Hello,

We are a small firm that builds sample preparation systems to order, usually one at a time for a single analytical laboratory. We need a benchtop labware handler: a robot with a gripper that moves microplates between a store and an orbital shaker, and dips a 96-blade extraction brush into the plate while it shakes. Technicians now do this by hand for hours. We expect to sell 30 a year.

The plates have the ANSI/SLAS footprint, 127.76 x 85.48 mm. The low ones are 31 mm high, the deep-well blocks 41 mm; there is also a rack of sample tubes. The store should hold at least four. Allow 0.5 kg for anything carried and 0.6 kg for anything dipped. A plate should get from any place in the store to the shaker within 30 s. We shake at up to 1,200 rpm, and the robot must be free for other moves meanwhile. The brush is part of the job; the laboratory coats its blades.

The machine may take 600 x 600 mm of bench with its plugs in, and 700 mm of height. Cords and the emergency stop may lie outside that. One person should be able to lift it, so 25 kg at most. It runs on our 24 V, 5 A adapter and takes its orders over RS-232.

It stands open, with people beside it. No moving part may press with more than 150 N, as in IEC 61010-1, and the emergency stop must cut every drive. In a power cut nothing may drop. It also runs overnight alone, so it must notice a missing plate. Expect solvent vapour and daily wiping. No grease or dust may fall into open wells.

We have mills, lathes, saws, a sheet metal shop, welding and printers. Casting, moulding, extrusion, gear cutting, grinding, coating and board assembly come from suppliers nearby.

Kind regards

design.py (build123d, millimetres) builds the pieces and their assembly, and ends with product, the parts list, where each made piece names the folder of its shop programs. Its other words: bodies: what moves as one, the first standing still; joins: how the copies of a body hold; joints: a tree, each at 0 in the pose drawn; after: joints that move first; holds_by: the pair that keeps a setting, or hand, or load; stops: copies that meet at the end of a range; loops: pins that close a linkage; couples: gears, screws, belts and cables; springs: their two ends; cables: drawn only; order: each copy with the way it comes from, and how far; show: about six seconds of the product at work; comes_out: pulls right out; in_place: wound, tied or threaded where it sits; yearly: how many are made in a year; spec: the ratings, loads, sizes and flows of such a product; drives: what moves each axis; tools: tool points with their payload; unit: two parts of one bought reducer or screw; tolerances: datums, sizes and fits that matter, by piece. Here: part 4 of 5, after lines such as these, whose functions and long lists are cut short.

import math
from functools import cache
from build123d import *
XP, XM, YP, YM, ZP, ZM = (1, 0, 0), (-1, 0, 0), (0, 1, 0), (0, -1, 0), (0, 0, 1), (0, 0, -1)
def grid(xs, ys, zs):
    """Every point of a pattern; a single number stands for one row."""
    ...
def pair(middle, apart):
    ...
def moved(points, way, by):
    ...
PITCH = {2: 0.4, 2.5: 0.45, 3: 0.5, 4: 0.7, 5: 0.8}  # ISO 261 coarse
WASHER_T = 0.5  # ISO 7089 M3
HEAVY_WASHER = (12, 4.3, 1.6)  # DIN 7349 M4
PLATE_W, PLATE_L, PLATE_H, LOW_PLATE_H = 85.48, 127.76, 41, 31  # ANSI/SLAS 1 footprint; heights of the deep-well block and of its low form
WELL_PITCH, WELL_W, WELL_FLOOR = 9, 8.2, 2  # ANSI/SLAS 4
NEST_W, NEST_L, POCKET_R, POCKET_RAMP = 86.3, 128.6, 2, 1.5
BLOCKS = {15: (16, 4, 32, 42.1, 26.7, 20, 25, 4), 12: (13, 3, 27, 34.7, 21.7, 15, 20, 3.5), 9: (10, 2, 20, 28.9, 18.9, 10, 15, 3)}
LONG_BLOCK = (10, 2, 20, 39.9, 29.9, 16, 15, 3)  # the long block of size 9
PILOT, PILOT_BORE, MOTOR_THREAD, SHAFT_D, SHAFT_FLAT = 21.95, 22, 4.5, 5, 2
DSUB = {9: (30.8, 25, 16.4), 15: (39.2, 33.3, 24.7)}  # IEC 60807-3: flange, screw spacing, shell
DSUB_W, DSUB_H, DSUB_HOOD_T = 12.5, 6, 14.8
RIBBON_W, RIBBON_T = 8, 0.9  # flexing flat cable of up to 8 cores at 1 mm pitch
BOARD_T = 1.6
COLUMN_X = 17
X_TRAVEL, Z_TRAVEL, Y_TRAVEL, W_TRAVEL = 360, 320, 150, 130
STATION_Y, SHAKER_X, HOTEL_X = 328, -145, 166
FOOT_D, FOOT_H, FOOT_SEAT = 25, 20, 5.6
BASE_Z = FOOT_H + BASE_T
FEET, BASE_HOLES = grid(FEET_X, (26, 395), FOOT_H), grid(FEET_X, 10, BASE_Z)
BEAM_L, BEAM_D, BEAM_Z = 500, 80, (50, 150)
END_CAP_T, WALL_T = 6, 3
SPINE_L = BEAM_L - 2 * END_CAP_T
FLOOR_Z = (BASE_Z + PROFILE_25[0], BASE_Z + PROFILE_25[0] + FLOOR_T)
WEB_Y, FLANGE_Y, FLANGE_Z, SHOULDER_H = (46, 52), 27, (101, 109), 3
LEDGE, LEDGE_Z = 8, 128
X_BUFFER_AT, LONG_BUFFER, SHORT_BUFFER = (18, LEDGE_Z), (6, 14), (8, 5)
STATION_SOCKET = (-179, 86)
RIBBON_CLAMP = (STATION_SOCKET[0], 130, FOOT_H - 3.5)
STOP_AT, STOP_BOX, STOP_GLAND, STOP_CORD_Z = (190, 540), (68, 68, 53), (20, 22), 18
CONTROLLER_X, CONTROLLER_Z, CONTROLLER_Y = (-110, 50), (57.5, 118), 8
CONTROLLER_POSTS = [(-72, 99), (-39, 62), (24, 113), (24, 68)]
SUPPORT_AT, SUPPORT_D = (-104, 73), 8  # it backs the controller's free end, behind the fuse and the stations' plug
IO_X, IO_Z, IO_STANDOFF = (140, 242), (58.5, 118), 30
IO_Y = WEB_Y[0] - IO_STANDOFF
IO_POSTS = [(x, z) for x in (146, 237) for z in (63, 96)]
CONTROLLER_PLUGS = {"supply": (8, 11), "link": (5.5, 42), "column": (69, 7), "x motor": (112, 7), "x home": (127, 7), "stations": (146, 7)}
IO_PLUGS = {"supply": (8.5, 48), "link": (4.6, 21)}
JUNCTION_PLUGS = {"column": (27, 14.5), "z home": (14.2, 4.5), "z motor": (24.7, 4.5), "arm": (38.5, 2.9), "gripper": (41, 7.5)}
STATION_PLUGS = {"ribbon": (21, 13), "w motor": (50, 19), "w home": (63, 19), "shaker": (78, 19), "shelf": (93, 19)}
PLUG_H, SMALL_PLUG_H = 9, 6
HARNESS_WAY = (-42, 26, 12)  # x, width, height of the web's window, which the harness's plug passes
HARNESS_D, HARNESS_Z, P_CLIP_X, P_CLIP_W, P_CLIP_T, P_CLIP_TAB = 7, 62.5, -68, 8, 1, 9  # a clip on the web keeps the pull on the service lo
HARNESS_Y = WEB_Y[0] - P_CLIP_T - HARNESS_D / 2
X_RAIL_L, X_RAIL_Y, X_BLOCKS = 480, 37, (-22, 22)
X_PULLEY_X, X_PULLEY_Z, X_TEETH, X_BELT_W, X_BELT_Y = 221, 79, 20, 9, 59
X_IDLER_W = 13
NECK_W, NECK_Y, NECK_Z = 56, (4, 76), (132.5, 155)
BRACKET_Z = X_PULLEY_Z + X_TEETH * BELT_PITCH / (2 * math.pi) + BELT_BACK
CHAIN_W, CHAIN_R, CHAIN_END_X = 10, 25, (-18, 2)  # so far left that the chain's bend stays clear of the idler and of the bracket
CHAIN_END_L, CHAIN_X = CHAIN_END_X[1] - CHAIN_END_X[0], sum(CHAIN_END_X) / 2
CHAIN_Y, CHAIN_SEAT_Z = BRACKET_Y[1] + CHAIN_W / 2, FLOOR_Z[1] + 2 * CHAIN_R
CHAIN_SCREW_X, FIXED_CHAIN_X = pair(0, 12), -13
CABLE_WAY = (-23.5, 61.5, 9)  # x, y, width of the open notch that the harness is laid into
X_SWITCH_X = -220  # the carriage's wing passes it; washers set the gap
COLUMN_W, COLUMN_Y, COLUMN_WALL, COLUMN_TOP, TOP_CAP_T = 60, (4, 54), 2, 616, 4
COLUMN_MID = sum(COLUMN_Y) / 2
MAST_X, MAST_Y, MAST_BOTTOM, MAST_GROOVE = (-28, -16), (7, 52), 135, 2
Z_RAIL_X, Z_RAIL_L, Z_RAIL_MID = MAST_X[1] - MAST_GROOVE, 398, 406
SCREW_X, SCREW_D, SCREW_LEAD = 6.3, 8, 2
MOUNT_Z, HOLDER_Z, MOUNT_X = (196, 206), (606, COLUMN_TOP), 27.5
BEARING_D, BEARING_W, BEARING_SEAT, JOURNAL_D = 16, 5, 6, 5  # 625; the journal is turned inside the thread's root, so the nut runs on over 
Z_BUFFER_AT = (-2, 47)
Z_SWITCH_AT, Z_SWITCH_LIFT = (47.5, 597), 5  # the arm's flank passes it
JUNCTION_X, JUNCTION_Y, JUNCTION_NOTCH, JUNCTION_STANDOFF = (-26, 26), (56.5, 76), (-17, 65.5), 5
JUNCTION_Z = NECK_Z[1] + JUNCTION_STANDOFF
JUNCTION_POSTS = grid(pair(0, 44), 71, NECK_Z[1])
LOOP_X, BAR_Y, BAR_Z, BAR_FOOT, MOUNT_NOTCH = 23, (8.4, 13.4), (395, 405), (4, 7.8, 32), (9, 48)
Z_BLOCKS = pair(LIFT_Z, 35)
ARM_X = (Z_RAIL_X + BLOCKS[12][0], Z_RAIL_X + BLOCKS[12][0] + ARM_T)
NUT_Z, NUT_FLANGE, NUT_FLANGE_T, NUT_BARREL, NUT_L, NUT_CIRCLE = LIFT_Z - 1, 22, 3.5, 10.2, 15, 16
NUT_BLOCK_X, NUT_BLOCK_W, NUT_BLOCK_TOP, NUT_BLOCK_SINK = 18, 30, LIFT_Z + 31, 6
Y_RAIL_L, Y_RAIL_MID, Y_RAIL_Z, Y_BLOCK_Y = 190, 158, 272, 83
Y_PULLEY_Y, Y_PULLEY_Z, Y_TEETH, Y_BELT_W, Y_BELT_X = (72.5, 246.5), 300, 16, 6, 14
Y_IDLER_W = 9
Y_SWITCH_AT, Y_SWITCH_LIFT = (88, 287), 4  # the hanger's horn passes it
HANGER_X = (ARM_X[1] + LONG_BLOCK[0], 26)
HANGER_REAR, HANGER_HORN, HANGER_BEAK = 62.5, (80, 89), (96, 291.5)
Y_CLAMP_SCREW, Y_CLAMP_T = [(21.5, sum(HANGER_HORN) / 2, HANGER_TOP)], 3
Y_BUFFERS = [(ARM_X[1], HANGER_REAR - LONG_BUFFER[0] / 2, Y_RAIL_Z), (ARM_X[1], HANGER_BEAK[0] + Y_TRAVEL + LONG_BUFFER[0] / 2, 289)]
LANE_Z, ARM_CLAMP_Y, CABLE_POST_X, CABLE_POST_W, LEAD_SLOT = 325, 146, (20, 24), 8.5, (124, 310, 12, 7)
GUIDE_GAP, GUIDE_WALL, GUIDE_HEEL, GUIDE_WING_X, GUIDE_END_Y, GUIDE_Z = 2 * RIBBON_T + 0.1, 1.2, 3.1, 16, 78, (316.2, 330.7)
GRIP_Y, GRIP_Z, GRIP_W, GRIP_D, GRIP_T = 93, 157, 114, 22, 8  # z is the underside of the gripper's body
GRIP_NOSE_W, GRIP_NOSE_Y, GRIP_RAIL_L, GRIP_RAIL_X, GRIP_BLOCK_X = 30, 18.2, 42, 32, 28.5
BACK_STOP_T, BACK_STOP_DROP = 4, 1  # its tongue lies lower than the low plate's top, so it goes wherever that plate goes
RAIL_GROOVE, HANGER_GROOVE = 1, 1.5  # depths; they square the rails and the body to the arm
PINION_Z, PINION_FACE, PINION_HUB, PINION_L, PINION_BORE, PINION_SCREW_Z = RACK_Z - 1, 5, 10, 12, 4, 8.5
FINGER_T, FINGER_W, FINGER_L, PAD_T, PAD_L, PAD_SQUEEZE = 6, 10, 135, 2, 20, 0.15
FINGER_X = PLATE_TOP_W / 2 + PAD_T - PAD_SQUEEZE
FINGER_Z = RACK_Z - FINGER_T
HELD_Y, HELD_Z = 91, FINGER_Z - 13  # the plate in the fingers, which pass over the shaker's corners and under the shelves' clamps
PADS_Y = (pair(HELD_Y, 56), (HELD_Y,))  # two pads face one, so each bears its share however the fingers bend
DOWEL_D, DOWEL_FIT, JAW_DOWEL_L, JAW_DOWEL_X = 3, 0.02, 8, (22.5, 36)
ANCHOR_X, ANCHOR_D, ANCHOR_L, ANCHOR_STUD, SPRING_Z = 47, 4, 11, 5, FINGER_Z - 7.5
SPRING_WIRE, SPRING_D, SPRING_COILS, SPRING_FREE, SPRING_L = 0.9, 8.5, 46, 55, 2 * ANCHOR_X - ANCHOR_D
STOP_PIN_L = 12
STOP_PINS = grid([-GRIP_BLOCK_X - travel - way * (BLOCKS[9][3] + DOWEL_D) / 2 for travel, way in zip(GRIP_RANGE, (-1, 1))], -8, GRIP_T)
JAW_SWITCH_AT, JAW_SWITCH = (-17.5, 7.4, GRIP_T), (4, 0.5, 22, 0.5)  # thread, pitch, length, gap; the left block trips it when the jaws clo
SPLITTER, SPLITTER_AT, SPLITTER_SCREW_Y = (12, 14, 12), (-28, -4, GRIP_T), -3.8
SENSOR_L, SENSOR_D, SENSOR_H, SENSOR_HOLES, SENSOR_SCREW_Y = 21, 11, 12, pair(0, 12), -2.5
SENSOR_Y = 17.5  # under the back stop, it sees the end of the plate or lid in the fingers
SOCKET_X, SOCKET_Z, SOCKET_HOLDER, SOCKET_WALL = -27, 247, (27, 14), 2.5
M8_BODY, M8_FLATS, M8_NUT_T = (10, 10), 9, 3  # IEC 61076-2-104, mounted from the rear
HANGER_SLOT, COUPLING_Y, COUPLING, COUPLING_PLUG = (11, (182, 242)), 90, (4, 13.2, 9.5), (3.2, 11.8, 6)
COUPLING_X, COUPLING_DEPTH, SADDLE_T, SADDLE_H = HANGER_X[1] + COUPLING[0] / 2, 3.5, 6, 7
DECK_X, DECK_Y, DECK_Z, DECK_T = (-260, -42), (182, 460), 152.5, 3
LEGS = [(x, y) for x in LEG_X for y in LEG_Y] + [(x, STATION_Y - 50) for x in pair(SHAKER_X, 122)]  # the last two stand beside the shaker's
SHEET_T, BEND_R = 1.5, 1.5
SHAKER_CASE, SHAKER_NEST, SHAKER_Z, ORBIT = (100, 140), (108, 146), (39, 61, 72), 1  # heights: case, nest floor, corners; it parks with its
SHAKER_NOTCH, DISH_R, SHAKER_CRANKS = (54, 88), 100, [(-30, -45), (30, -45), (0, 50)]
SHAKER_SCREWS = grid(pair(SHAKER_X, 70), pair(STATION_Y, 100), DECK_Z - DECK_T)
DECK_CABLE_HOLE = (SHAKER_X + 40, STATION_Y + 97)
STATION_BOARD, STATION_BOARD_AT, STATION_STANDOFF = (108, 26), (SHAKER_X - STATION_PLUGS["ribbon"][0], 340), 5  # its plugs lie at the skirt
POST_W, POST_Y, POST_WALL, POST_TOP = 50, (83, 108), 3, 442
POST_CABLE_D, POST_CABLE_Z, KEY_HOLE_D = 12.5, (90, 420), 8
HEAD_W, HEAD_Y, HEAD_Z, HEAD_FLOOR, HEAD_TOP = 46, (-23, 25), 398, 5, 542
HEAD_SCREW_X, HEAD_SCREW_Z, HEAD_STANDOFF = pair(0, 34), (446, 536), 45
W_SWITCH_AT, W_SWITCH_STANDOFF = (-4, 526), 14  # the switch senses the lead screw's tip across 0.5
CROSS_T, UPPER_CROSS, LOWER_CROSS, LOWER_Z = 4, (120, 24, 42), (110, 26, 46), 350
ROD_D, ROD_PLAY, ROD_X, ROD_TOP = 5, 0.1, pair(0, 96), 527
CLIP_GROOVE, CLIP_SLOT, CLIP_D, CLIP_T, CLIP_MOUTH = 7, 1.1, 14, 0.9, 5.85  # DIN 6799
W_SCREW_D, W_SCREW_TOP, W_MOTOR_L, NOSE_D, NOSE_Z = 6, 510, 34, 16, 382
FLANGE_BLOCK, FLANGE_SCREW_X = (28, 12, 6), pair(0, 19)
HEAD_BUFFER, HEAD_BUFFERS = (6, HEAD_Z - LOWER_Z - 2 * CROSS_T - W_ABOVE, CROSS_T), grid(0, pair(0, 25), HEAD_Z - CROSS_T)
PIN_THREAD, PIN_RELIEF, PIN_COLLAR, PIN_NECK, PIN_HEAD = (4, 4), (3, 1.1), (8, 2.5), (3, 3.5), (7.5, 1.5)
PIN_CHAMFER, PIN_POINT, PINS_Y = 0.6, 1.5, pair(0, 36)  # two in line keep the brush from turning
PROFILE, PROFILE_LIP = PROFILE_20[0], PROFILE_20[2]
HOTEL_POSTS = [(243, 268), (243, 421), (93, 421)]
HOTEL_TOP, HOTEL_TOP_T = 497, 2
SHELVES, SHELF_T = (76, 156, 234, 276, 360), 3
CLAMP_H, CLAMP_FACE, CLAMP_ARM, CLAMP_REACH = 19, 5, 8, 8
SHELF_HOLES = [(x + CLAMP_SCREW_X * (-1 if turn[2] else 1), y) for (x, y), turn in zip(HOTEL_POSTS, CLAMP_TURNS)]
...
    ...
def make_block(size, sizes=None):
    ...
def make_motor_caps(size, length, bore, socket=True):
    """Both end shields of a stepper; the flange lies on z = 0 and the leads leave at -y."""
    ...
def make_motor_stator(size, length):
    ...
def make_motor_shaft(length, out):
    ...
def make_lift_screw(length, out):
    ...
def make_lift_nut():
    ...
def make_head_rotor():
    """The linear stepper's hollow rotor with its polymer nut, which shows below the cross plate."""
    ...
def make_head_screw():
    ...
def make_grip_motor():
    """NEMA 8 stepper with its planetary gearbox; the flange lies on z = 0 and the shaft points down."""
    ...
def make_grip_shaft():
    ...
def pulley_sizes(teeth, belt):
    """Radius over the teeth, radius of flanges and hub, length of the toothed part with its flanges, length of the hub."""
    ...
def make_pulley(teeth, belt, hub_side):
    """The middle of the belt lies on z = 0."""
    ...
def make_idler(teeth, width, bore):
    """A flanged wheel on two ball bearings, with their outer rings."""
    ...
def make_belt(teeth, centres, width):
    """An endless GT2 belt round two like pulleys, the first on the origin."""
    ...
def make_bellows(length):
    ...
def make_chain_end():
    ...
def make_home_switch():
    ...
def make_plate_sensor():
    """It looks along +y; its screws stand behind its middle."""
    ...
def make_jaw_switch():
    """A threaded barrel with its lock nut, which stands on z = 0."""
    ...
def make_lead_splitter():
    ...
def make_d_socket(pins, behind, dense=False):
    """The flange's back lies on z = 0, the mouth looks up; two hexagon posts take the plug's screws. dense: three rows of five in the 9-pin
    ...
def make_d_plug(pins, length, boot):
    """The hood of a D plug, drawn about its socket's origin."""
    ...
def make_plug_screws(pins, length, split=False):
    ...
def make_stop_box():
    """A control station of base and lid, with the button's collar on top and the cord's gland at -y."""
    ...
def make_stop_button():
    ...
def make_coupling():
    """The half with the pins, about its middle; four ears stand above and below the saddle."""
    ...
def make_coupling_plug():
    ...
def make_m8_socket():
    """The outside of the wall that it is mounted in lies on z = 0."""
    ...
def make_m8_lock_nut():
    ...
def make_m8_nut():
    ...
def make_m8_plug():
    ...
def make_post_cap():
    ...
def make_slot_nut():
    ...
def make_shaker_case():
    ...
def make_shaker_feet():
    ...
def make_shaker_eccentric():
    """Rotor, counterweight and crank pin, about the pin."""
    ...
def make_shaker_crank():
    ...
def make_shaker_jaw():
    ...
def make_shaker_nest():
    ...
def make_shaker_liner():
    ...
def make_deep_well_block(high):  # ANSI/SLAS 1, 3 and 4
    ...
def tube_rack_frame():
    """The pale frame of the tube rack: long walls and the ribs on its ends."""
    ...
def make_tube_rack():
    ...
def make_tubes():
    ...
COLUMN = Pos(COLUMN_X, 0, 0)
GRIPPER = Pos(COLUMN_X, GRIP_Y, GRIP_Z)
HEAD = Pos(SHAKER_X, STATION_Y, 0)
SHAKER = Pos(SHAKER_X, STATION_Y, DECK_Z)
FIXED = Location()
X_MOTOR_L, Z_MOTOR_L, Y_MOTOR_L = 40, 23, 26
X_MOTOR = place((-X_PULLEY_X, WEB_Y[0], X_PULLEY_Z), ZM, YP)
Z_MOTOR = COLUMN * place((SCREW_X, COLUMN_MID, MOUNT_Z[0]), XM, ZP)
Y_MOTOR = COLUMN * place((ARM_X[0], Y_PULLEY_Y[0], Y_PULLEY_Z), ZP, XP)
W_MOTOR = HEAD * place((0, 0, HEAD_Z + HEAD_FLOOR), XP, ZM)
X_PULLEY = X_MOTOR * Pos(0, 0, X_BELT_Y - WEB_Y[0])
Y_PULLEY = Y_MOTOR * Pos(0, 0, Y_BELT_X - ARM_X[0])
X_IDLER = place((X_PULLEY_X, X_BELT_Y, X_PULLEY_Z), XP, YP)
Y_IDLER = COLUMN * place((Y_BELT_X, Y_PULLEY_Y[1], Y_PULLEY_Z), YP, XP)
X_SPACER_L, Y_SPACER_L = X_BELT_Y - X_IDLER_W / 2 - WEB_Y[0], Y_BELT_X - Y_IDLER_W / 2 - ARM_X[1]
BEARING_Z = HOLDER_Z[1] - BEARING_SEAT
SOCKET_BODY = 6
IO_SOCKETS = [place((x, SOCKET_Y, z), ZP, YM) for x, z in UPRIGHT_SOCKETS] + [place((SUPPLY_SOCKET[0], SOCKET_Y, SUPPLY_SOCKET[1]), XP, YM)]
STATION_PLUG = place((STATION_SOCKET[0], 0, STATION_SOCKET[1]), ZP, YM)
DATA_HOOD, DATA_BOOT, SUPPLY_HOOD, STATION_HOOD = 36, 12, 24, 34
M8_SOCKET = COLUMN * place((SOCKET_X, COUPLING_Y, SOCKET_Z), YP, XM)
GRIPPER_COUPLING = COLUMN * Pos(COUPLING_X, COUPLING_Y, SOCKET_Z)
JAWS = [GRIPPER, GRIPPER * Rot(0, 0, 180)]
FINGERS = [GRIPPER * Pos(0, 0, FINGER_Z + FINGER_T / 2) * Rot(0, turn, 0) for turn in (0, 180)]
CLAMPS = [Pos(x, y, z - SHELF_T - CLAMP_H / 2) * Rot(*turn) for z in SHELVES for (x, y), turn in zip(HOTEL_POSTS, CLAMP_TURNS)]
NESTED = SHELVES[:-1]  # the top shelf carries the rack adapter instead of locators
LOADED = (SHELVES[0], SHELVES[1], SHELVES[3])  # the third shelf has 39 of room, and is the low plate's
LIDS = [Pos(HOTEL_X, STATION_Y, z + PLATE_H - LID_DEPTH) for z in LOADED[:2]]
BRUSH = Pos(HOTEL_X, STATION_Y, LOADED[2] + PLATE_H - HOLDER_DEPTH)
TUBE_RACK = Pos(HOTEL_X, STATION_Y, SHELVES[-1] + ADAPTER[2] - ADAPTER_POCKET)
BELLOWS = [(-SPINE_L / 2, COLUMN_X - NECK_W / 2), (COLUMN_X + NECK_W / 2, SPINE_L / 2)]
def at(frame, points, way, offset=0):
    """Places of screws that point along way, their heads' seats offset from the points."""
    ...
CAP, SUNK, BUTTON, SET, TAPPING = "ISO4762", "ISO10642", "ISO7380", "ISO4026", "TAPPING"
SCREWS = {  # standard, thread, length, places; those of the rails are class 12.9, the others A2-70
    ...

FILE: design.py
    "Hotel top screw": (BUTTON, 5, 12, at(FIXED, [(x, y, HOTEL_TOP + HOTEL_TOP_T) for x, y in HOTEL_POSTS], ZM)),
    "Clamp screw": (BUTTON, 4, 10, [clamp * aim((0, -PROFILE / 2 - CLAMP_FACE, 0), YP) for clamp in CLAMPS]),
    "Shelf screw": (BUTTON, 3, 8, at(FIXED, [(x, y, z) for z in SHELVES for x, y in SHELF_HOLES], ZM)),
    "Locator screw": (TAPPING, 2.2, 8, at(FIXED, [(x, y, z - SHELF_T) for z in NESTED for x, y in LOCATOR_HOLES], ZP)),
    "Adapter screw": (SUNK, 3, 6, at(TUBE_RACK, grid(0, ADAPTER_SCREW_Y, -0.05), ZM)),
    "Shelf sensor screw": (CAP, 3, 25, at(FIXED, [(x, y, SHELVES[0] + SHELF_SENSOR_LIFT + SENSOR_H) for x, y in SHELF_SENSOR_HOLES], ZM)),
    "Tie screw, thread lock": (CAP, 3, TIE_L, at(BRUSH, grid(TIE_X, TIE_Y, TIE_Z), XM)),
}


def screws(name):
    standard, m, length, places = SCREWS[name]
    return [p * make_screw(standard, m, length) for p in places]


def copies(shape, places):
    return [p * shape for p in places]


if __name__ == "__main__":
    assembly = Compound(children=[
        make_base_plate(),  # Base plate-1
        *copies(make_rubber_foot(), [Pos(p) for p in FEET]),  # Rubber foot
        *copies(make_foot_washer(), [Pos(p) for p in FEET]),  # Rubber foot washer
        *copies(make_sleeve(10, 5.3, 1), at(FIXED, FEET, ZP, -FOOT_SEAT)),  # Foot screw washer
        Pos(*RIBBON_CLAMP[:2], FOOT_H) * make_ribbon_clamp(),  # Ribbon clamp-1
        make_beam_plinth(),  # Beam plinth-1
        make_beam_floor(),  # Beam floor-1
        make_beam_spine(),  # Beam spine-1
        *copies(make_end_cap(), [Pos(side * SPINE_L / 2, BEAM_D / 2, 0) * Rot(0, 0, turn) for side, turn in ((-1, 0), (1, 180))]),  # End cap
        *copies(make_ledge(), [Pos(0, y, LEDGE_Z) for y in (WALL_T + LEDGE / 2, BEAM_D - WALL_T - LEDGE / 2)]),  # Ledge
        make_rear_panel(),  # Rear panel-1
        make_front_wall(),  # Front wall-1
        Pos(BELLOWS[0][0], BEAM_D / 2, 0) * make_bellows(BELLOWS[0][1] - BELLOWS[0][0]),  # Left bellows-1
        Pos(BELLOWS[1][0], BEAM_D / 2, 0) * make_bellows(BELLOWS[1][1] - BELLOWS[1][0]),  # Right bellows-1
        Pos(0, X_RAIL_Y, FLANGE_Z[1]) * make_rail(15, X_RAIL_L),  # X rail-1
        *copies(make_block(15), [COLUMN * Pos(x, X_RAIL_Y, FLANGE_Z[1]) for x in X_BLOCKS]),  # X rail block
        X_MOTOR * make_motor_caps(17, X_MOTOR_L, SHAFT_D),  # X motor-1
        X_MOTOR * make_motor_stator(17, X_MOTOR_L),  # X motor stator-1
        X_MOTOR * make_motor_shaft(X_MOTOR_L, 24),  # X motor rotor-1
        X_PULLEY * make_pulley(X_TEETH, X_BELT_W, 1),  # X pulley-1
        make_idler_slide(),  # Idler slide-1
        X_IDLER * make_idler(X_TEETH, X_IDLER_W, 5),  # X idler-1
        X_IDLER * Pos(0, 0, -X_IDLER_W / 2) * make_sleeve(7, 5.02, X_IDLER_W),  # X idler bearings-1
        X_IDLER * Pos(0, 0, -X_IDLER_W / 2 - X_SPACER_L) * make_sleeve(8, 5.2, X_SPACER_L),  # X idler spacer-1
        place((-X_PULLEY_X, X_BELT_Y, X_PULLEY_Z), XP, YM) * make_belt(X_TEETH, 2 * X_PULLEY_X, X_BELT_W),  # X belt-1
        COLUMN * Pos(0, X_BELT_Y, BRACKET_Z) * make_x_belt_clamp(),  # X belt clamp-1
        COLUMN * make_belt_bracket(),  # Belt bracket-1
        COLUMN * make_x_carriage(),  # X carriage-1
        *copies(make_chain_end(), [Pos(FIXED_CHAIN_X, CHAIN_Y, FLOOR_Z[1]), COLUMN * Pos(CHAIN_X, CHAIN_Y, CHAIN_SEAT_Z)]),  # Energy chain end
        Pos(P_CLIP_X, HARNESS_Y, HARNESS_Z) * make_p_clip(),  # Harness clip-1
        *copies(make_buffer(*LONG_BUFFER), [aim((side * SPINE_L / 2, BEAM_D / 2 - side * X_BUFFER_AT[0], X_BUFFER_AT[1]), (side, 0, 0)) for side in (-1, 1)] + at(COLUMN, Y_BUFFERS, XM)),  # Long buffer
        *copies(make_buffer(*SHORT_BUFFER), at(COLUMN, [(*Z_BUFFER_AT, MOUNT_Z[1])], ZM) + at(COLUMN, [(*Z_BUFFER_AT, HOLDER_Z[0])], ZP)),  # Short buffer
        *copies(make_home_switch(), [place((X_SWITCH_X, WALL_T + LEDGE + WASHER_T, LEDGE_Z), XP, YP), COLUMN * place((MAST_X[1] + Z_SWITCH_LIFT, *Z_SWITCH_AT), ZM, XP),
                                     COLUMN * place((ARM_X[1] + Y_SWITCH_LIFT, *Y_SWITCH_AT), YP, XP),
                                     HEAD * place((W_SWITCH_AT[0], HEAD_Y[1] - SHEET_T - W_SWITCH_STANDOFF - WASHER_T, W_SWITCH_AT[1]), XP, YM)]),  # Home switch
        *copies(make_sleeve(5, 3.2, Z_SWITCH_LIFT), at(COLUMN, Z_SWITCH_HOLES, XM)),  # Z switch spacer
        *copies(make_sleeve(5, 3.2, Y_SWITCH_LIFT), at(COLUMN, Y_SWITCH_HOLES, XM)),  # Y switch spacer
        COLUMN * make_mast(),  # Mast-1
        COLUMN * place((Z_RAIL_X, COLUMN_MID, Z_RAIL_MID), ZP, XP) * make_rail(12, Z_RAIL_L),  # Z rail-1
        *copies(make_block(12), [COLUMN * place((Z_RAIL_X, COLUMN_MID, z), ZP, XP) for z in Z_BLOCKS]),  # Z rail block
        COLUMN * make_motor_mount(),  # Motor mount-1
        Z_MOTOR * make_motor_caps(17, Z_MOTOR_L, SCREW_D, False),  # Z motor-1
        Z_MOTOR * make_motor_stator(17, Z_MOTOR_L),  # Z motor stator-1
        Z_MOTOR * make_lift_screw(Z_MOTOR_L, BEARING_Z + BEARING_W - MOUNT_Z[0]),  # Z lead screw-1
        COLUMN * Pos(SCREW_X, COLUMN_MID, NUT_Z) * make_lift_nut(),  # Z nut-1
        COLUMN * make_nut_block(),  # Nut block-1
        COLUMN * make_bearing_holder(),  # Bearing holder-1
        COLUMN * Pos(SCREW_X, COLUMN_MID, BEARING_Z) * make_sleeve(BEARING_D, 8.6, BEARING_W),  # Top bearing outer ring-1
        COLUMN * Pos(SCREW_X, COLUMN_MID, BEARING_Z) * make_sleeve(8.5, JOURNAL_D, BEARING_W),  # Top bearing inner ring-1
        COLUMN * make_cable_bar(),  # Cable bar-1
        *copies(make_cable_clamp(), [COLUMN * clamp for clamp in CABLE_CLAMPS]),  # Cable clamp
        COLUMN * make_cable_guide(),  # Cable guide-1
        COLUMN * make_column_cover(),  # Column cover-1
        COLUMN * make_top_cap(),  # Top cap-1
        COLUMN * make_foot_sleeve(),  # Foot sleeve-1
        *copies(make_hexagon(JUNCTION_STANDOFF, 6), at(COLUMN, JUNCTION_POSTS, ZM)),  # Junction standoff
        COLUMN * Pos(JUNCTION_X[0], JUNCTION_Y[0], JUNCTION_Z) * make_junction_board(),  # Junction board-1
        COLUMN * make_junction_hood(),  # Junction hood-1
        COLUMN * make_reach_arm(),  # Reach arm-1
        COLUMN * place((ARM_X[1], Y_RAIL_MID, Y_RAIL_Z), YP, XP) * make_rail(9, Y_RAIL_L),  # Y rail-1
        COLUMN * place((ARM_X[1], Y_BLOCK_Y, Y_RAIL_Z), YP, XP) * make_block(9, LONG_BLOCK),  # Y rail block-1
        Y_MOTOR * make_motor_caps(14, Y_MOTOR_L, SHAFT_D),  # Y motor-1
        Y_MOTOR * make_motor_stator(14, Y_MOTOR_L),  # Y motor stator-1
        Y_MOTOR * make_motor_shaft(Y_MOTOR_L, 22),  # Y motor rotor-1
        Y_PULLEY * make_pulley(Y_TEETH, Y_BELT_W, -1),  # Y pulley-1
        Y_IDLER * make_idler(Y_TEETH, Y_IDLER_W, 3),  # Y idler-1
        Y_IDLER * Pos(0, 0, -Y_IDLER_W / 2) * make_sleeve(5, 3.02, Y_IDLER_W),  # Y idler bearings-1
        Y_IDLER * Pos(0, 0, -Y_IDLER_W / 2 - Y_SPACER_L) * make_sleeve(6, 3.2, Y_SPACER_L),  # Y idler spacer-1
        COLUMN * aim((ARM_X[0], Y_PULLEY_Y[1], Y_PULLEY_Z), XP) * make_sleeve(7, 3.2, WASHER_T),  # Y idler washer-1
        COLUMN * aim((ARM_X[0] - WASHER_T, Y_PULLEY_Y[1], Y_PULLEY_Z), XP) * make_lock_nut(),  # Y idler nut-1
        COLUMN * place((Y_BELT_X, Y_PULLEY_Y[0], Y_PULLEY_Z), YP, XP) * make_belt(Y_TEETH, Y_PULLEY_Y[1] - Y_PULLEY_Y[0], Y_BELT_W),  # Y belt-1
        COLUMN * Pos(Y_CLAMP_SCREW[0]) * make_y_belt_clamp(),  # Y belt clamp-1
        COLUMN * make_drip_tray(),  # Drip tray-1
        COLUMN * make_arm_cover(),  # Arm cover-1
        COLUMN * make_hanger(),  # Hanger-1
        COLUMN * make_socket_holder(),  # Socket holder-1
        M8_SOCKET * make_m8_socket(),  # Gripper socket-1
        M8_SOCKET * make_m8_lock_nut(),  # Gripper socket nut-1
        M8_SOCKET * Pos(0, 0, M8_NUT_T) * make_m8_nut(),  # Gripper plug nut-1
        M8_SOCKET * Pos(0, 0, M8_NUT_T + 8) * make_m8_plug(),  # Gripper plug-1
        GRIPPER_COUPLING * make_coupling(),  # Flat cable socket-1
        GRIPPER_COUPLING * make_coupling_plug(),  # Flat cable plug-1
        COLUMN * make_coupling_saddle(),  # Coupling saddle-1
        GRIPPER * make_gripper_body(),  # Gripper body-1
        GRIPPER * make_back_stop(),  # Back stop-1
        *copies(make_dowel(STOP_PIN_L), [GRIPPER * Pos(p) for p in moved(STOP_PINS, ZM, STOP_PIN_L)]),  # Stop pin
        GRIPPER * Pos(0, 0, GRIP_T) * make_grip_motor(),  # Grip motor-1
        GRIPPER * Pos(0, 0, GRIP_T) * make_grip_shaft(),  # Grip motor shaft-1
        GRIPPER * Pos(0, 0, PINION_Z) * make_pinion(),  # Pinion-1
        *copies(make_rail(9, GRIP_RAIL_L), [jaw * place((GRIP_RAIL_X, 0, RAIL_GROOVE), XP, ZM) for jaw in JAWS]),  # Grip rail
        *copies(make_block(9), [jaw * place((GRIP_BLOCK_X, 0, RAIL_GROOVE), XP, ZM) for jaw in JAWS]),  # Grip rail block
        *copies(make_rack(), JAWS),  # Rack
        *copies(make_finger(), FINGERS),  # Finger
        *copies(make_pad(), [finger * Pos(FINGER_X - PAD_T / 2, y, 0) for finger, ys in zip(FINGERS, PADS_Y) for y in ys]),  # Finger pad
        *copies(make_dowel(JAW_DOWEL_L), [jaw * Pos(x, 0, FINGER_Z + 1) for jaw in JAWS for x in JAW_DOWEL_X]),  # Jaw dowel
        *copies(make_spring_anchor(), [jaw * aim((ANCHOR_X, 0, FINGER_Z), ZP) for jaw in JAWS]),  # Spring anchor
        GRIPPER * aim((-SPRING_L / 2, 0, SPRING_Z), XM) * make_grip_spring(),  # Grip spring-1
        GRIPPER * Pos(JAW_SWITCH_AT) * make_jaw_switch(),  # Jaw switch-1
        GRIPPER * Pos(SPLITTER_AT) * make_lead_splitter(),  # Lead splitter-1
        *copies(make_plate_sensor(), [GRIPPER * Pos(0, SENSOR_Y, -BACK_STOP_T) * Rot(0, 180, 0), SHELF_SENSOR]),  # Plate sensor
        *copies(make_sleeve(5, 3.2, SHELF_SENSOR_LIFT), [Pos(x, y, SHELVES[0]) for x, y in SHELF_SENSOR_HOLES]),  # Sensor spacer
        *copies(make_sleeve(4.2, 3, CONTROLLER_Y), [place((x, 0, z), XP, YP) for x, z in CONTROLLER_POSTS]),  # Clinch standoff
        place((SUPPORT_AT[0], WALL_T, SUPPORT_AT[1]), XP, YP) * make_board_support(),  # Board support-1
        place((CONTROLLER_X[1], CONTROLLER_Y, CONTROLLER_Z[0]), XM, YP) * make_controller_board(),  # Controller board-1
        *copies(make_hexagon(IO_STANDOFF, 6), at(FIXED, [(x, WEB_Y[0], z) for x, z in IO_POSTS], YP)),  # Connector board standoff
        place((IO_X[0], IO_Y, IO_Z[0]), XP, YM) * make_connector_board(),  # Connector board-1
        *copies(make_d_socket(9, SOCKET_BODY), [*IO_SOCKETS[:2], IO_SOCKETS[3]]),  # Board socket
        IO_SOCKETS[1] * make_d_plug(9, DATA_HOOD, DATA_BOOT),  # Data plug-1
        IO_SOCKETS[1] * make_plug_screws(9, DATA_HOOD),  # Data plug screws-1
        IO_SOCKETS[2] * make_d_socket(9, SOCKET_BODY, dense=True),  # Stop socket-1
        IO_SOCKETS[2] * make_d_plug(9, DATA_HOOD, DATA_BOOT),  # Stop plug-1
        IO_SOCKETS[2] * make_plug_screws(9, DATA_HOOD),  # Stop plug screws-1
        Pos(*STOP_AT, 0) * make_stop_box(),  # Stop switch-1
        Pos(*STOP_AT, 0) * make_stop_button(),  # Stop button-1
        IO_SOCKETS[3] * make_d_plug(9, SUPPLY_HOOD, 0),  # Supply plug-1
        IO_SOCKETS[3] * make_plug_screws(9, SUPPLY_HOOD, split=True),  # Supply plug screws-1
        STATION_PLUG * make_d_socket(15, 9),  # Station socket-1
        STATION_PLUG * make_d_plug(15, STATION_HOOD, 0),  # Station plug-1
        STATION_PLUG * make_plug_screws(15, STATION_HOOD, split=True),  # Station plug screws-1
        *copies(make_leg(), [Pos(x, y, BASE_Z) for x, y in LEGS]),  # Leg
        make_skirt(),  # Skirt-1
        make_deck(),  # Deck-1
        *copies(make_sleeve(*HEAVY_WASHER), at(FIXED, SHAKER_SCREWS, ZP)),  # Shaker washer
        *copies(make_hexagon(STATION_STANDOFF, 6), [Pos(p) for p in STATION_POSTS]),  # Station standoff
        Pos(*STATION_BOARD_AT, BASE_Z + STATION_STANDOFF) * make_station_board(),  # Station board-1
        SHAKER * make_shaker_case(),  # Shaker case-1
        SHAKER * make_shaker_feet(),  # Shaker feet-1
        SHAKER * Pos(ORBIT, 0, 9) * make_sleeve(52, 35, 12),  # Shaker stator-1
        SHAKER * make_shaker_eccentric(),  # Shaker eccentric-1
        *copies(make_shaker_crank(), [SHAKER * Pos(x, y, 0) for x, y in SHAKER_CRANKS]),  # Shaker crank
        SHAKER * make_shaker_nest(),  # Shaker nest-1
        SHAKER * make_shaker_liner(),  # Shaker nest face-1
        SHAKER * make_shaker_jaw(),  # Shaker lock jaw-1
        HEAD * make_post_foot(),  # Post foot-1
        HEAD * make_head_post(),  # Head post-1
        HEAD * make_post_brace(),  # Post brace-1
        *copies(make_grommet(POST_WALL), [*at(HEAD, grid(0, POST_Y[0], POST_CABLE_Z), YP), Pos(*DECK_CABLE_HOLE, DECK_Z)]),  # Grommet
        HEAD * Pos(0, sum(POST_Y) / 2, POST_TOP) * make_post_cap(),  # Post cap-1
        HEAD * make_head_arm(),  # Head arm-1
        HEAD * make_head_housing(),  # Head housing-1
        HEAD * make_head_cover(),  # Head cover-1
        HEAD * make_brush_screen(),  # Brush screen-1
        *copies(make_hexagon(HEAD_STANDOFF), at(HEAD, grid(HEAD_SCREW_X, HEAD_Y[1] - SHEET_T, HEAD_SCREW_Z), YP)),  # Head standoff
        *copies(make_hexagon(W_SWITCH_STANDOFF), at(HEAD, W_SWITCH_HOLES, YP, -SHEET_T)),  # Switch standoff
        *copies(make_sleeve(7, 3.2, WASHER_T), at(HEAD, W_SWITCH_HOLES, YP, -SHEET_T - W_SWITCH_STANDOFF) + at(FIXED, X_SWITCH_HOLES, YM)),  # Switch washer
        W_MOTOR * make_motor_caps(17, W_MOTOR_L, NOSE_D, False),  # W motor-1
        W_MOTOR * make_motor_stator(17, W_MOTOR_L),  # W motor stator-1
        W_MOTOR * make_head_rotor(),  # W motor rotor-1
        HEAD * Pos(0, 0, LOWER_Z + CROSS_T + FLANGE_BLOCK[2]) * make_head_screw(),  # W lead screw-1
        HEAD * make_upper_cross_plate(),  # Upper cross plate-1
        *copies(make_buffer(*HEAD_BUFFER), at(HEAD, HEAD_BUFFERS, ZP)),  # Head buffer
        *copies(make_guide_bush(), [HEAD * Pos(x, 0, HEAD_Z) for x in ROD_X]),  # Guide bush
        *copies(make_e_clip(), [HEAD * Pos(x, 0, HEAD_Z - CROSS_T - CLIP_SLOT) * Rot(0, 0, 90) for x in ROD_X]),  # Bush clip
        *copies(make_guide_rod(), [HEAD * Pos(x, 0, LOWER_Z + CROSS_T) for x in ROD_X]),  # Guide rod
        *copies(make_sleeve(7, 3.2, WASHER_T), [HEAD * Pos(x, 0, ROD_TOP) for x in ROD_X]),  # Rod stop washer
        HEAD * make_lower_cross_plate(),  # Lower cross plate-1
        HEAD * Pos(0, 0, LOWER_Z + CROSS_T) * make_screw_flange(),  # Screw flange-1
        *copies(make_pick_up_pin(), [HEAD * Pos(0, y, LOWER_Z) for y in PINS_Y]),  # Pick-up pin
        *copies(make_hotel_post(), [Pos(x, y, BASE_Z) for x, y in HOTEL_POSTS]),  # Hotel post
        make_hotel_top(),  # Hotel top-1
        *copies(make_slot_nut(), [clamp * place((0, PROFILE_LIP - PROFILE / 2, 0), ZP, YM) for clamp in CLAMPS]),  # Slot nut
        *copies(make_shelf_clamp(), CLAMPS),  # Shelf clamp
        *copies(make_shelf(), [Pos(0, 0, z) for z in SHELVES]),  # Shelf
        *copies(make_locator(), [Pos(x, y, z) * Rot(0, 0, turn) for z in NESTED for x, y, _, _, turn in NEST_CORNERS]),  # Locator
        Pos(HOTEL_X, STATION_Y, SHELVES[-1]) * make_rack_adapter(),  # Rack adapter-1
        TUBE_RACK * make_tube_rack(),  # Tube rack-1
        TUBE_RACK * tube_rack_frame(),  # Tube rack frame-1
        TUBE_RACK * make_tubes(),  # Tube rack tubes-1
        *copies(make_deep_well_block(PLATE_H), [Pos(HOTEL_X, STATION_Y, z) for z in LOADED]),  # Deep-well block
        GRIPPER * Pos(0, HELD_Y, HELD_Z) * make_deep_well_block(LOW_PLATE_H),  # Low deep-well plate-1
        *copies(make_lid(), LIDS),  # Lid
        BRUSH * make_brush_holder(),  # Brush holder-1
        *copies(make_comb(), [BRUSH * Pos(x, 0, 0) for x in COMB_X]),  # Comb
        *copies(make_comb_spacer(), [BRUSH * Pos(x - WELL_PITCH / 2, 0, 0) for x in COMB_X]),  # Comb spacer
        BRUSH * Pos(TIE_X - PRESSURE_T / 2, 0, 0) * make_pressure_plate(),  # Pressure plate-1
        *screws("Foot screw"),  # Foot screw
        *screws("Web screw"),  # Web screw
        *screws("Spine screw"),  # Spine screw
        *screws("Floor screw"),  # Floor screw
        *screws("X rail screw"),  # X rail screw

        *screws("X motor screw"),  # X motor screw
        *screws("X pulley set screw, thread lock"),  # X pulley set screw, thread lock
        *screws("Idler slide screw"),  # Idler slide screw
        *screws("X idler axle, thread lock"),  # X idler axle, thread lock
        *screws("X belt clamp screw"),  # X belt clamp screw
        *screws("Wing screw"),  # Wing screw
        *screws("Neck screw"),  # Neck screw
        *screws("Bracket screw"),  # Bracket screw
        *screws("Fixed chain screw"),  # Fixed chain screw
        *screws("Harness clip screw"),  # Harness clip screw
        *screws("Moving chain screw"),  # Moving chain screw
        *screws("Mast screw"),  # Mast screw
        *screws("Mount screw"),  # Mount screw
        *screws("Holder screw"),  # Holder screw
        *screws("Z rail screw"),  # Z rail screw
        *screws("Z motor screw"),  # Z motor screw
        *screws("Z switch screw"),  # Z switch screw
        *screws("Cable bar screw"),  # Cable bar screw
        *screws("Bar clamp screw"),  # Bar clamp screw
        *screws("Cable clamp screw"),  # Cable clamp screw
        *screws("Cable guide screw"),  # Cable guide screw
        *screws("Nut screw"),  # Nut screw
        *screws("Nut block screw"),  # Nut block screw
        *screws("Arm screw"),  # Arm screw
        *screws("Y rail screw"),  # Y rail screw
        *screws("Y motor screw"),  # Y motor screw
        *screws("Y pulley set screw, thread lock"),  # Y pulley set screw, thread lock
        *screws("Y idler axle"),  # Y idler axle
        *screws("Y switch screw"),  # Y switch screw
        *screws("Tray screw"),  # Tray screw
        *screws("Arm cover screw"),  # Arm cover screw
        *screws("Hanger screw"),  # Hanger screw
        *screws("Y belt clamp screw"),  # Y belt clamp screw
        *screws("Socket holder screw"),  # Socket holder screw
        *screws("Gripper body screw"),  # Gripper body screw
        *screws("Gearbox screw"),  # Gearbox screw
        *screws("Grip rail screw"),  # Grip rail screw
        *screws("Pinion set screw, thread lock"),  # Pinion set screw, thread lock
        *screws("Finger screw"),  # Finger screw
        *screws("Plate sensor screw"),  # Plate sensor screw
        *screws("Splitter screw"),  # Splitter screw
        *screws("Cover screw"),  # Cover screw
        *screws("Sleeve screw"),  # Sleeve screw
        *screws("Top cap screw"),  # Top cap screw
        *screws("Hood screw"),  # Hood screw
        *screws("End cap screw"),  # End cap screw
        *screws("X switch screw"),  # X switch screw
        *screws("Connector board screw"),  # Connector board screw
        *screws("Socket screw"),  # Socket screw
        *screws("Controller screw"),  # Controller screw
        *screws("Rear panel screw"),  # Rear panel screw
        *screws("Front wall screw"),  # Front wall screw
        *screws("Leg screw, thread lock"),  # Leg screw, thread lock
        *screws("Skirt screw"),  # Skirt screw
        *screws("Deck screw, thread lock"),  # Deck screw, thread lock
        *screws("Brace screw, thread lock"),  # Brace screw, thread lock
        *screws("Screen screw, thread lock"),  # Screen screw, thread lock
        *screws("Shaker screw, thread lock"),  # Shaker screw, thread lock
        *screws("Station board screw"),  # Station board screw
        *screws("Post foot screw"),  # Post foot screw
        *screws("Post screw"),  # Post screw
        *screws("Head arm screw"),  # Head arm screw
        *screws("Housing screw"),  # Housing screw
        *screws("W motor screw"),  # W motor screw
        *screws("Head standoff screw"),  # Head standoff screw
        *screws("W switch screw"),  # W switch screw
        *screws("Head cover screw"),  # Head cover screw
        *screws("Rod screw, thread lock"),  # Rod screw, thread lock
        *screws("Rod stop screw, thread lock"),  # Rod stop screw, thread lock
        *screws("Flange screw"),  # Flange screw
        *screws("Flange set screw, thread lock"),  # Flange set screw, thread lock
        *screws("Hotel post screw"),  # Hotel post screw
        *screws("Hotel top screw"),  # Hotel top screw
        *screws("Clamp screw"),  # Clamp screw
        *screws("Shelf screw"),  # Shelf screw
        *screws("Locator screw"),  # Locator screw
        *screws("Adapter screw"),  # Adapter screw
        *screws("Shelf sensor screw"),  # Shelf sensor screw
        *screws("Tie screw, thread lock"),  # Tie screw, thread lock
    ])


def named(name, *numbers):
    return [f"{name}-{k}" for k in numbers or (1,)]


def every(*names):
    """All copies of these screws."""
    return [f"{name}-{k + 1}" for name in names for k in range(len(SCREWS[name][3]))]


def put(what, way=None, travel=60):
    """A step; what is a name, whose first copy it is, a group, or a list of copies."""
    what = what if isinstance(what, list) else [what] if what.startswith("@") else named(what)
    return {"put": what, "from": list(way), "travel": travel} if way else {"put": what}


def drive_in(name, *numbers, deep=0):
    """Steps that drive these screws home, one for each direction; deep is how far their heads lie inside."""
    _, _, length, places = SCREWS[name]
    ways = {}
    for k in numbers or range(1, len(places) + 1):
        ways.setdefault(tuple(round(v) for v in places[k - 1].z_axis.direction), []).append(f"{name}-{k}")
    return [put(names, way, length + deep + 3) for way, names in ways.items()]


def group(name, *steps):
    return {"group": name, "steps": list(steps)}


def shelf_steps(k):
    three, four = (3 * k + 1, 3 * k + 2, 3 * k + 3), range(4 * k + 1, 4 * k + 5)
    if k < len(NESTED):
        fittings = [put(named("Locator", *four), ZP, 10), *drive_in("Locator screw", *four)]
    else:
        fittings = [put("Rack adapter", ZP), *drive_in("Adapter screw")]
    if k == 0:
        fittings += [put(named("Sensor spacer", 1, 2), ZP), put(named("Plate sensor", 2), ZP), *drive_in("Shelf sensor screw")]
    return [put(named("Slot nut", *three), ZP, HOTEL_TOP - SHELVES[k] + 30), put(named("Shelf clamp", three[0]), YM, 30), put(named("Shelf clamp", *three[1:]), YP, 30),
            *drive_in("Clamp screw", *three), group(f"shelf {k + 1}", put(named("Shelf", k + 1)), *fittings), put(f"@shelf {k + 1}", ZP, HOTEL_TOP - SHELVES[k] + 20), *drive_in("Shelf screw", *three)]


def made(name, material, finish, **more):
    return {name: {"folder": name.lower().replace(" ", "_").replace("-", "_"), "material": material, "finish": finish, **more}}


def bought(name, sold_as, material, finish, grams, threads=(), **more):
    return {name: {"bought": sold_as, "material": material, "finish": finish, "grams": grams, **({"threads": list(threads)} if threads else {}), **more}}


def thread(d, start, end, male=False, pitch=None):
    return {"male": male, "d": d, "pitch": pitch or PITCH[d], "from": list(start), "to": list(end)}


def tapped_in(points, way, d, depth, male=False):
    return [thread(d, a, b, male) for a, b in zip(points, moved(points, way, depth))]


def stepper(axis, size, sold_as, grams):
    return {**bought(f"{axis} motor", sold_as, "die-cast aluminium", "aluminium", grams[0], tapped_in(grid(motor_holes(size), motor_holes(size), 0), ZM, 3, MOTOR_THREAD)),
            **bought(f"{axis} motor stator", sold_as, "laminated steel", "black paint", grams[1])}


def guide(axis, size, length, kilonewtons, grams, long=False):
    sold_as = f"profile rail and carriage miniature {size}, {'long' if long else 'standard'}, {length} long, {kilonewtons} kN"
    high, _, _, _, _, along, across, deep = LONG_BLOCK if long else BLOCKS[size]
    return {**bought(f"{axis} rail", sold_as, "bearing steel", "ground steel", grams[0]),
            **bought(f"{axis} rail block", sold_as, "bearing steel", "ground steel", grams[1], tapped_in(grid(pair(0, along), pair(0, across), high), ZM, 3, deep))}


def belt_parts(axis, teeth, belt, bore, hub_side, sold_as, grams):
    _, flange, drum, hub = pulley_sizes(teeth, belt)
    idler = f"GT2 idler pulley on two sealed ball bearings, {teeth} size, bore {bore}"
    return {**bought(f"{axis} pulley", f"GT2 timing pulley with one set screw, {teeth} teeth, for a {belt} mm belt, bore 5", "aluminium 6061", "aluminium", grams[0], tapped_in([(0, SHAFT_D / 2, hub_side * (drum + hub) / 2)], YP, 3, flange - SHAFT_D / 2)),
            **bought(f"{axis} idler", idler, "aluminium 6061", "aluminium", grams[1]),
            **bought(f"{axis} idler bearings", idler, "bearing steel", "steel", grams[2]),
            **bought(f"{axis} belt", sold_as, "rubber", "black rubber", grams[3], flexible=True)}


def d_plug(name, pins, length, sold_as, finish, grams):
    return {**bought(name, sold_as, "ABS", finish, grams),
            **bought(name + " screws", sold_as, "steel", "nickel steel", 5, tapped_in(grid(pair(0, DSUB[pins][1]), 0, 2), ZP, 3, 6, male=True))}


def board_socket(name, kind, amps):
    return bought(name, f"D-sub socket {kind}, straight, for boards, with threaded inserts, {amps} A a pin", "steel and PBT", "nickel steel", 9,
                  tapped_in(grid(pair(0, DSUB[9][1]), 0, DSUB_H), ZM, 3, DSUB_H - 1) + tapped_in(grid(pair(0, DSUB[9][1]), 0, -SOCKET_BODY), ZP, 3, SOCKET_BODY - 0.5))


def standoff(name, length, stud, grams):
    threads = [thread(3, (0, 0, length), (0, 0, length - min(length - 0.8, 8))), thread(3, (0, 0, 0), (0, 0, -stud), male=True)] if stud else [thread(3, (0, 0, 0), (0, 0, length))]
    return bought(name, f"hexagon standoff M3 x {length}" + (f" + {stud}, male-female" if stud else ", female-female") + ", 5.5 across flats, brass", "brass", "brass", grams, threads)


def column(x, y, z):
    return [COLUMN_X + x, y, z]


def station(x, y, z):
    return [SHAKER_X + x, STATION_Y + y, z]


def cable(d, finish, *runs):
    """runs: a body's name, then the points that it holds."""
    through = []
    for item in runs:
        if isinstance(item, str):
            body = item
        else:
            through.append([body, list(item[:3]), *([list(item[3])] if len(item) > 3 else [])])
    return {"d": d, "finish": finish, "through": through}


def ribbon_wire(s):
    """One pair of the stations' flat cable, s from its middle: it leaves the plug on edge, turns flat and runs back under the base."""
    (x, z), y = STATION_SOCKET, -DSUB_H - STATION_HOOD
    return cable(3, "#3c3c40 rubber", "frame", (x, y, z + s, YM), (x - 2 + 0.4 * s, y - 13, z - 3 + 0.9 * s), (x - 12 + 0.75 * s, y - 24, 70 + 0.6 * s), (x - 22 + 0.9 * s, y - 18, 52 + 0.3 * s), (x - 24 + s, y + 12, 24), (x - 20 + s, 25, 4, YP),
                 *[(x + s, v, RIBBON_CLAMP[2], YP) for v in pair(RIBBON_CLAMP[1], 20)], (SHAKER_X + s, 240, 14, YP), (SHAKER_X + s, 300, 38), (SHAKER_X + s, 338, 58, YP), (*on_station_board("ribbon", s), ZM))


def rear_cord(x, y, z, out, *onward):
    """A cord from one of the right-hand plugs, down to the bench and away from the machine."""
    return cable(5.5, "#e6e4dc plastic", "frame", (x, y, z, YM), (x + 0.3 * out, y - 30, z - 12), (x + 0.4 * out, -86, 42), (x + 0.4 * out, -108, 8), (x + 0.4 * out, -140, 3, YM), *onward)


def on_controller(plug):
    u, v = CONTROLLER_PLUGS[plug]
    return (CONTROLLER_X[1] - u, CONTROLLER_Y + BOARD_T + PLUG_H, CONTROLLER_Z[0] + v)


def on_junction(plug, shift=0, high=PLUG_H):
    u, v = JUNCTION_PLUGS[plug]
    return column(JUNCTION_X[0] + u + shift, JUNCTION_Y[0] + v, JUNCTION_Z + BOARD_T + high)


def on_station_board(plug, shift=0):
    u, v = STATION_PLUGS[plug]
    return (STATION_BOARD_AT[0] + u + shift, STATION_BOARD_AT[1] + v, BASE_Z + STATION_STANDOFF + BOARD_T + PLUG_H)


def board_link(plug, d, finish, *bight):
    """A lead from the connector board's edge to the controller, with its slack in a pocket of the spine."""
    start = (IO_X[0] + IO_PLUGS[plug][0], IO_Y - BOARD_T - 3, IO_Z[0] + IO_PLUGS[plug][1])
    return cable(d, finish, "frame", (*start, XM), *bight, (*on_controller(plug), YM))


def lift_strand(layer, s, *onward):
    """The core s from the middle of the reach's (layer 0) or the gripper's (layer 1) flat cable: past the Z motor, across its mount, up the rear wall and over the bar,
    round the hanging loop to the nut block's clamp, then folded toward the arm, through the guide and along the arm to its clamp."""
    t, side = RIBBON_T * (layer + 0.5), LOOP_X + s - (1 - layer) * (RIBBON_W + 0.5)
    x, z, wall, deck = LOOP_X + s, LANE_Z + s, COLUMN_Y[1] - COLUMN_WALL - RIBBON_T, MOUNT_Z[1] + 2 * RIBBON_T - t + 0.2
    behind, rear, front, heel = BAR_Y[0] - t, BAR_Y[1] + t, COLUMN_MID + NUT_BLOCK_W / 2 + t, GUIDE_GAP + GUIDE_HEEL
    return cable(RIBBON_T, "#b8bcc0 plastic", "column", (*on_junction(("arm", "gripper")[layer], s, SMALL_PLUG_H), ZP), column(side - 1 - 1.5 * layer, 55.5, 175), (*column(side, wall, 183), ZP), (*column(side, wall, deck - 3), ZP),
                 (*column(side, wall - 4, deck), YM), (*column(x, behind + 4, deck), YM), (*column(x, behind, deck + 4), ZP), (*column(x, behind, BAR_Z[1] - 2), ZP),
                 (*column(x, sum(BAR_Y) / 2, BAR_Z[1] + t), YP), (*column(x, rear, BAR_Z[1] - 2), ZM), (*column(x, rear, LOOP_Z), ZM),
                 "arm", (*column(x, (rear + front) / 2, LOOP_Z - (front - rear) / 2), YP), (*column(x, front, LOOP_Z), ZP), (*column(x, front, z - 4), ZP), (*column(x - 4, front, z), XM),
                 (*column(ARM_X[1] + heel, front, z), XM), (*column(ARM_X[1] + t, front - t + heel, z), YP), (*column(ARM_X[1] + t, ARM_CLAMP_Y + 4, z), YP), *onward)


def reach_strand(s):
    """The same core of the gripper's cable, on round the reach's loop and through the hanger's clamp; three folds, taped to the hanger, take it down to its plug."""
    z, inner, outer = LANE_Z + s, ARM_X[1] + 1.5 * RIBBON_T, CABLE_POST_X[1] + 1.5 * RIBBON_T
    r, face, down, level, end = (outer - inner) / 2, HANGER_X[1] + RIBBON_T, HANGER_REAR - 2.5 + s, Y_RAIL_Z - s, COUPLING_Y + s
    return lift_strand(1, s, (*column(inner + r, ARM_CLAMP_Y + 4 + r, z), XP), (*column(outer, ARM_CLAMP_Y + 4, z), YM), "gripper", (*column(outer, HANGER_REAR + CABLE_POST_W, z), YM),
                       (*column(outer, down + 3, z), YM), (*column(outer, down, z - 3), ZM), (*column(face, down, z - 8), ZM), (*column(face, down, level + 4), ZM), (*column(face, down + 4, level), YP),
                       (*column(face, end - 4, level), YP), (*column(face, end, level - 4), ZM), (*column(COUPLING_X, end, SOCKET_Z + COUPLING[2] / 2 + COUPLING_PLUG[2] - COUPLING_DEPTH), ZM))


def harness_bundle(k):
    """One third of the column's harness: from the controller round a service loop to its clip, through the web's window to the chain, and from the chain up the carriage's notch to the junction board."""
    (x, y, z), (way_x, way_y, _), (u, v) = on_controller("column"), CABLE_WAY, ((-1.6, -0.9), (1.6, -0.9), (0, 1.9))[k]
    low, high, spread, lane, r, bend = HARNESS_Z + v, CHAIN_HIGH + 0.5 + v, 6 * (0, 0.6, -0.6)[k], HARNESS_Y + u, 15 - v, P_CLIP_X - 25
    return [cable(3, "#b8bcc0 plastic", "frame", (x + spread, y, z, YP), (x + spread, lane - 4, z + 14, (0, 0.3, 1)), (x + spread - 14, lane, low + 2 * r, XM), (bend, lane, low + 2 * r, XM), (bend - r, lane, low + r, ZM),
                  (bend, lane, low, XP), (P_CLIP_X + P_CLIP_W, lane, low, XP), (HARNESS_WAY[0] - u, (HARNESS_Y + CHAIN_Y) / 2, low, (0.3, 1, 0)), *[(end, CHAIN_Y + u, low, XP) for end in pair(FIXED_CHAIN_X, CHAIN_END_L)]),
            cable(3, "#b8bcc0 plastic", "column", *[(*column(end, CHAIN_Y + u, high), XM) for end in CHAIN_END_X[::-1]], column(-28 + v, 67 + u, 119), (*column(way_x + v, way_y + u, NECK_Z[0]), ZP),
                  (*column(way_x + v, way_y + u, JUNCTION_Z + 9), ZP), column(-12 + spread / 2, 65 + u, 181), (*on_junction("column", spread), ZM))]


def post_lead(plug, s, d, *onward):
    """A lead from the station board up the inside of the head's post and along its arm."""
    (low, high), mid = POST_CABLE_Z, sum(POST_Y) / 2
    return cable(d, "black rubber", "frame", (*on_station_board(plug), ZP), station(12 + 3 * s, 50, 82), (*station(s, POST_Y[0] - 4, low), YP), (*station(s, mid, low + 14), ZP),
                 (*station(s, mid, high - 14), ZP), (*station(s, POST_Y[0] - 2, high), YM), (*station(s, HEAD_Y[1] + 4, high), YM), *onward)


def gripper(x, y, z):
    return column(x, GRIP_Y + y, GRIP_Z + z)


def on_orbit(angle):
    turn = math.radians(angle)
    return {"shake": angle, "travel": SHAKER_X - COLUMN_X - NEST_PLAY + ORBIT * (1 - math.cos(turn)), "hand over": REACH - NEST_PLAY - ORBIT * math.sin(turn)}


ALU, HARD_ALU, SHEET_ALU, PROFILE_ALU = "aluminium 6061-T6", "aluminium 7075-T6", "aluminium 5052-H32", "aluminium 6063-T6"
WHITE, GREY, NATURAL = "#e9ebeb paint", "#d9dddd paint", "aluminium"
X_MOTOR_NAME = "NEMA stepper motor 17, 42 x 40, D shaft 5, 0.42 N m, 1.7 A"
Y_MOTOR_NAME = "NEMA stepper motor 14, 35 x 26, D shaft 5, 0.14 N m, 0.8 A"
Z_MOTOR_NAME = "lead screw stepper motor 17 x 23, Tr8 x 2, 419 long with slotted end journal 5, 0.13 N m, 1 A"
W_MOTOR_NAME = "non-captive lead screw stepper motor 17 x 34, Tr6 x 2, 150 long, 0.26 N m, 1 A, detent torque at least 5 mN m"
GRIP_MOTOR_NAME = "NEMA 8 stepper motor 20 x 38 with planetary gearbox 19:1, 22 mm, 0.46 N m, 0.6 A"
SHAKER_NAME = "microplate orbital shaker, brushless motor with Hall encoder and parking index, automatic sprung plate lock 30 N, 2 mm orbit, 1500 rpm, 24 V 20 W"
STOP_NAME = "emergency stop switch in its box with cable gland, latching mushroom button 40, two NC contacts, 24 V 3 A"
COUPLING_NAME = "wire-to-wire connector, keyed plug and socket with friction lock, 8 poles at 1.25, 1 A a pin"
BELLOWS_NAME = "pleated way-cover bellows 73 wide, 30 folds, rubber-coated fabric"
TUBE_RACK_NAME = "rack of 96 sample tubes, ANSI/SLAS footprint"
REACH = STATION_Y - GRIP_Y - HELD_Y
SET_DOWN = DECK_Z + SHAKER_Z[1] - GRIP_Z - HELD_Z
SHELVE, ENTRY_LIFT, NEST_PLAY = SHELVES[2] - GRIP_Z - HELD_Z, LOCATOR_H + 1.5, (NEST_W - PLATE_W) / 2
HUNG_RIM = LOWER_Z - PIN_COLLAR[1] - PIN_NECK[1] - KEY_SEAT[1] + HOLDER_SKIN - HOLDER_H  # of the brush that hangs in its seats on the pins' heads
DIP = DECK_Z + SHAKER_Z[1] + PLATE_H + BRUSH_GAP - HUNG_RIM
CHAIN_LOW, CHAIN_HIGH, CHAIN_BEND = FLOOR_Z[1] + CHAIN_W / 2, CHAIN_SEAT_Z + CHAIN_W / 2, CHAIN_END_X[1] + X_TRAVEL / 4 + COLUMN_X / 2 + 2
STOP_CORD = [(243, -167, 3, XP), (269, -140, 3, YP), (223, -26, 3), (212, 24, 3), *[(STOP_AT[0], y, 3, YP) for y in (180, 400)],
             (STOP_AT[0], STOP_AT[1] - STOP_BOX[1] / 2 - STOP_GLAND[1], STOP_CORD_Z, YP)]
LOOP_Z = 253  # where the lift's hanging loop turns; it moves half as far as the lift

product = {
    "name": "Benchtop labware handler, Cartesian robot with gripper",
    "yearly": 30,
    "pieces": {
        **made("Base plate", ALU, WHITE), **made("Beam plinth", PROFILE_ALU, NATURAL), **made("Beam floor", ALU, NATURAL), **made("Beam spine", ALU, NATURAL), **made("End cap", ALU, WHITE), **made("Ledge", ALU, NATURAL),
        **made("Rear panel", SHEET_ALU, GREY), **made("Front wall", SHEET_ALU, GREY), **made("Idler slide", ALU, NATURAL), **made("Belt bracket", ALU, NATURAL),
        **made("X belt clamp", ALU, NATURAL), **made("Y belt clamp", ALU, NATURAL),
        **made("X carriage", ALU, "black anodised aluminium"), **made("Mast", ALU, NATURAL), **made("Motor mount", ALU, NATURAL), **made("Bearing holder", ALU, NATURAL),
        **made("Column cover", PROFILE_ALU, GREY), **made("Top cap", ALU, "#c4c8c8 paint"), **made("Foot sleeve", SHEET_ALU, "#cfd4d5 paint"), **made("Junction hood", "PA12", "#d9dddd plastic"),
        **made("Reach arm", ALU, NATURAL), **made("Nut block", ALU, NATURAL), **made("Hanger", ALU, NATURAL), **made("Socket holder", "PA12", "#d9dddd plastic"),
        **made("Cable bar", "PA12", "#d9dddd plastic"), **made("Cable clamp", "PA12", "#d9dddd plastic"), **made("Drip tray", SHEET_ALU, GREY), **made("Arm cover", SHEET_ALU, GREY),
        **made("Grip spring", "stainless steel 304", "stainless steel"), **made("Post brace", ALU, NATURAL),
        **made("Cable guide", "PA12", "#d9dddd plastic"), **made("Coupling saddle", "PA12", "#d9dddd plastic"), **made("Back stop", "PA12", "#d9dddd plastic"),
        **made("Gripper body", ALU, "#4a4d50 anodised aluminium"), **made("Rack", "brass C360", "brass"), **made("Pinion", "stainless steel 303", "stainless steel"), **made("Finger", HARD_ALU, NATURAL),
        **made("Finger pad", "rubber NBR", "black rubber"), **made("Leg", ALU, NATURAL), **made("Skirt", SHEET_ALU, GREY), **made("Deck", SHEET_ALU, "#f4f5f5 paint"),
        **made("Post foot", ALU, NATURAL), **made("Head post", PROFILE_ALU, WHITE), **made("Head arm", ALU, WHITE), **made("Head housing", SHEET_ALU, WHITE), **made("Head cover", SHEET_ALU, WHITE), **made("Brush screen", SHEET_ALU, GREY),
        **made("Upper cross plate", ALU, NATURAL), **made("Lower cross plate", ALU, NATURAL), **made("Screw flange", ALU, NATURAL),
        **made("Guide rod", "stainless steel 303", "ground steel"), **made("Guide bush", "acetal (POM)", "#ecebe4 plastic"),
        **made("Pick-up pin", "stainless steel 303", "stainless steel", threads=[thread(PIN_THREAD[0], (0, 0, PIN_RELIEF[1]), (0, 0, PIN_THREAD[1]), male=True)]),
        **made("Hotel post", PROFILE_ALU, NATURAL), **made("Hotel top", SHEET_ALU, WHITE), **made("Shelf", SHEET_ALU, "#f4f5f5 paint"), **made("Shelf clamp", ALU, NATURAL),
        **made("Locator", "PA12", "white plastic"), **made("Rack adapter", "acetal (POM)", "black plastic"), **made("Lid", ALU, NATURAL),
        **made("Brush holder", ALU, NATURAL), **made("Pressure plate", "stainless steel 304", "stainless steel"),
        **made("Comb", "stainless spring steel 301", "stainless steel"), **made("Comb spacer", "acetal (POM)", "white plastic"),
        **made("Controller board", "FR4", "green"), **made("Connector board", "FR4", "black"), **made("Junction board", "FR4", "green"), **made("Station board", "FR4", "green"),
        **{name: {"bought": f"{standard} {'' if standard == TAPPING else 'M'}{m}x{length}", "finish": "blackened steel" if "rail" in name else "stainless steel"} for name, (standard, m, length, _) in SCREWS.items()},
        **bought("Tie screw, thread lock", f"socket cap screw, extra long, M3 x {TIE_L}, A2", "stainless steel", "stainless steel", 4.8, [thread(3, (0, 0, 18 - TIE_L), (0, 0, -TIE_L), male=True)]),
        "Rod stop washer": {"bought": "ISO7089 M3"}, "Switch washer": {"bought": "ISO7089 M3"}, "Y idler washer": {"bought": "ISO7089 M3"}, "Y idler nut": {"bought": "ISO10511 M3"},
        "Bush clip": {"bought": f"DIN6799 {CLIP_GROOVE}"}, "Foot screw washer": {"bought": "ISO7089 M5"}, "Stop pin": {"bought": f"ISO2338 {DOWEL_D}x{STOP_PIN_L}"}, "Jaw dowel": {"bought": f"ISO2338 {DOWEL_D}x{JAW_DOWEL_L}"},
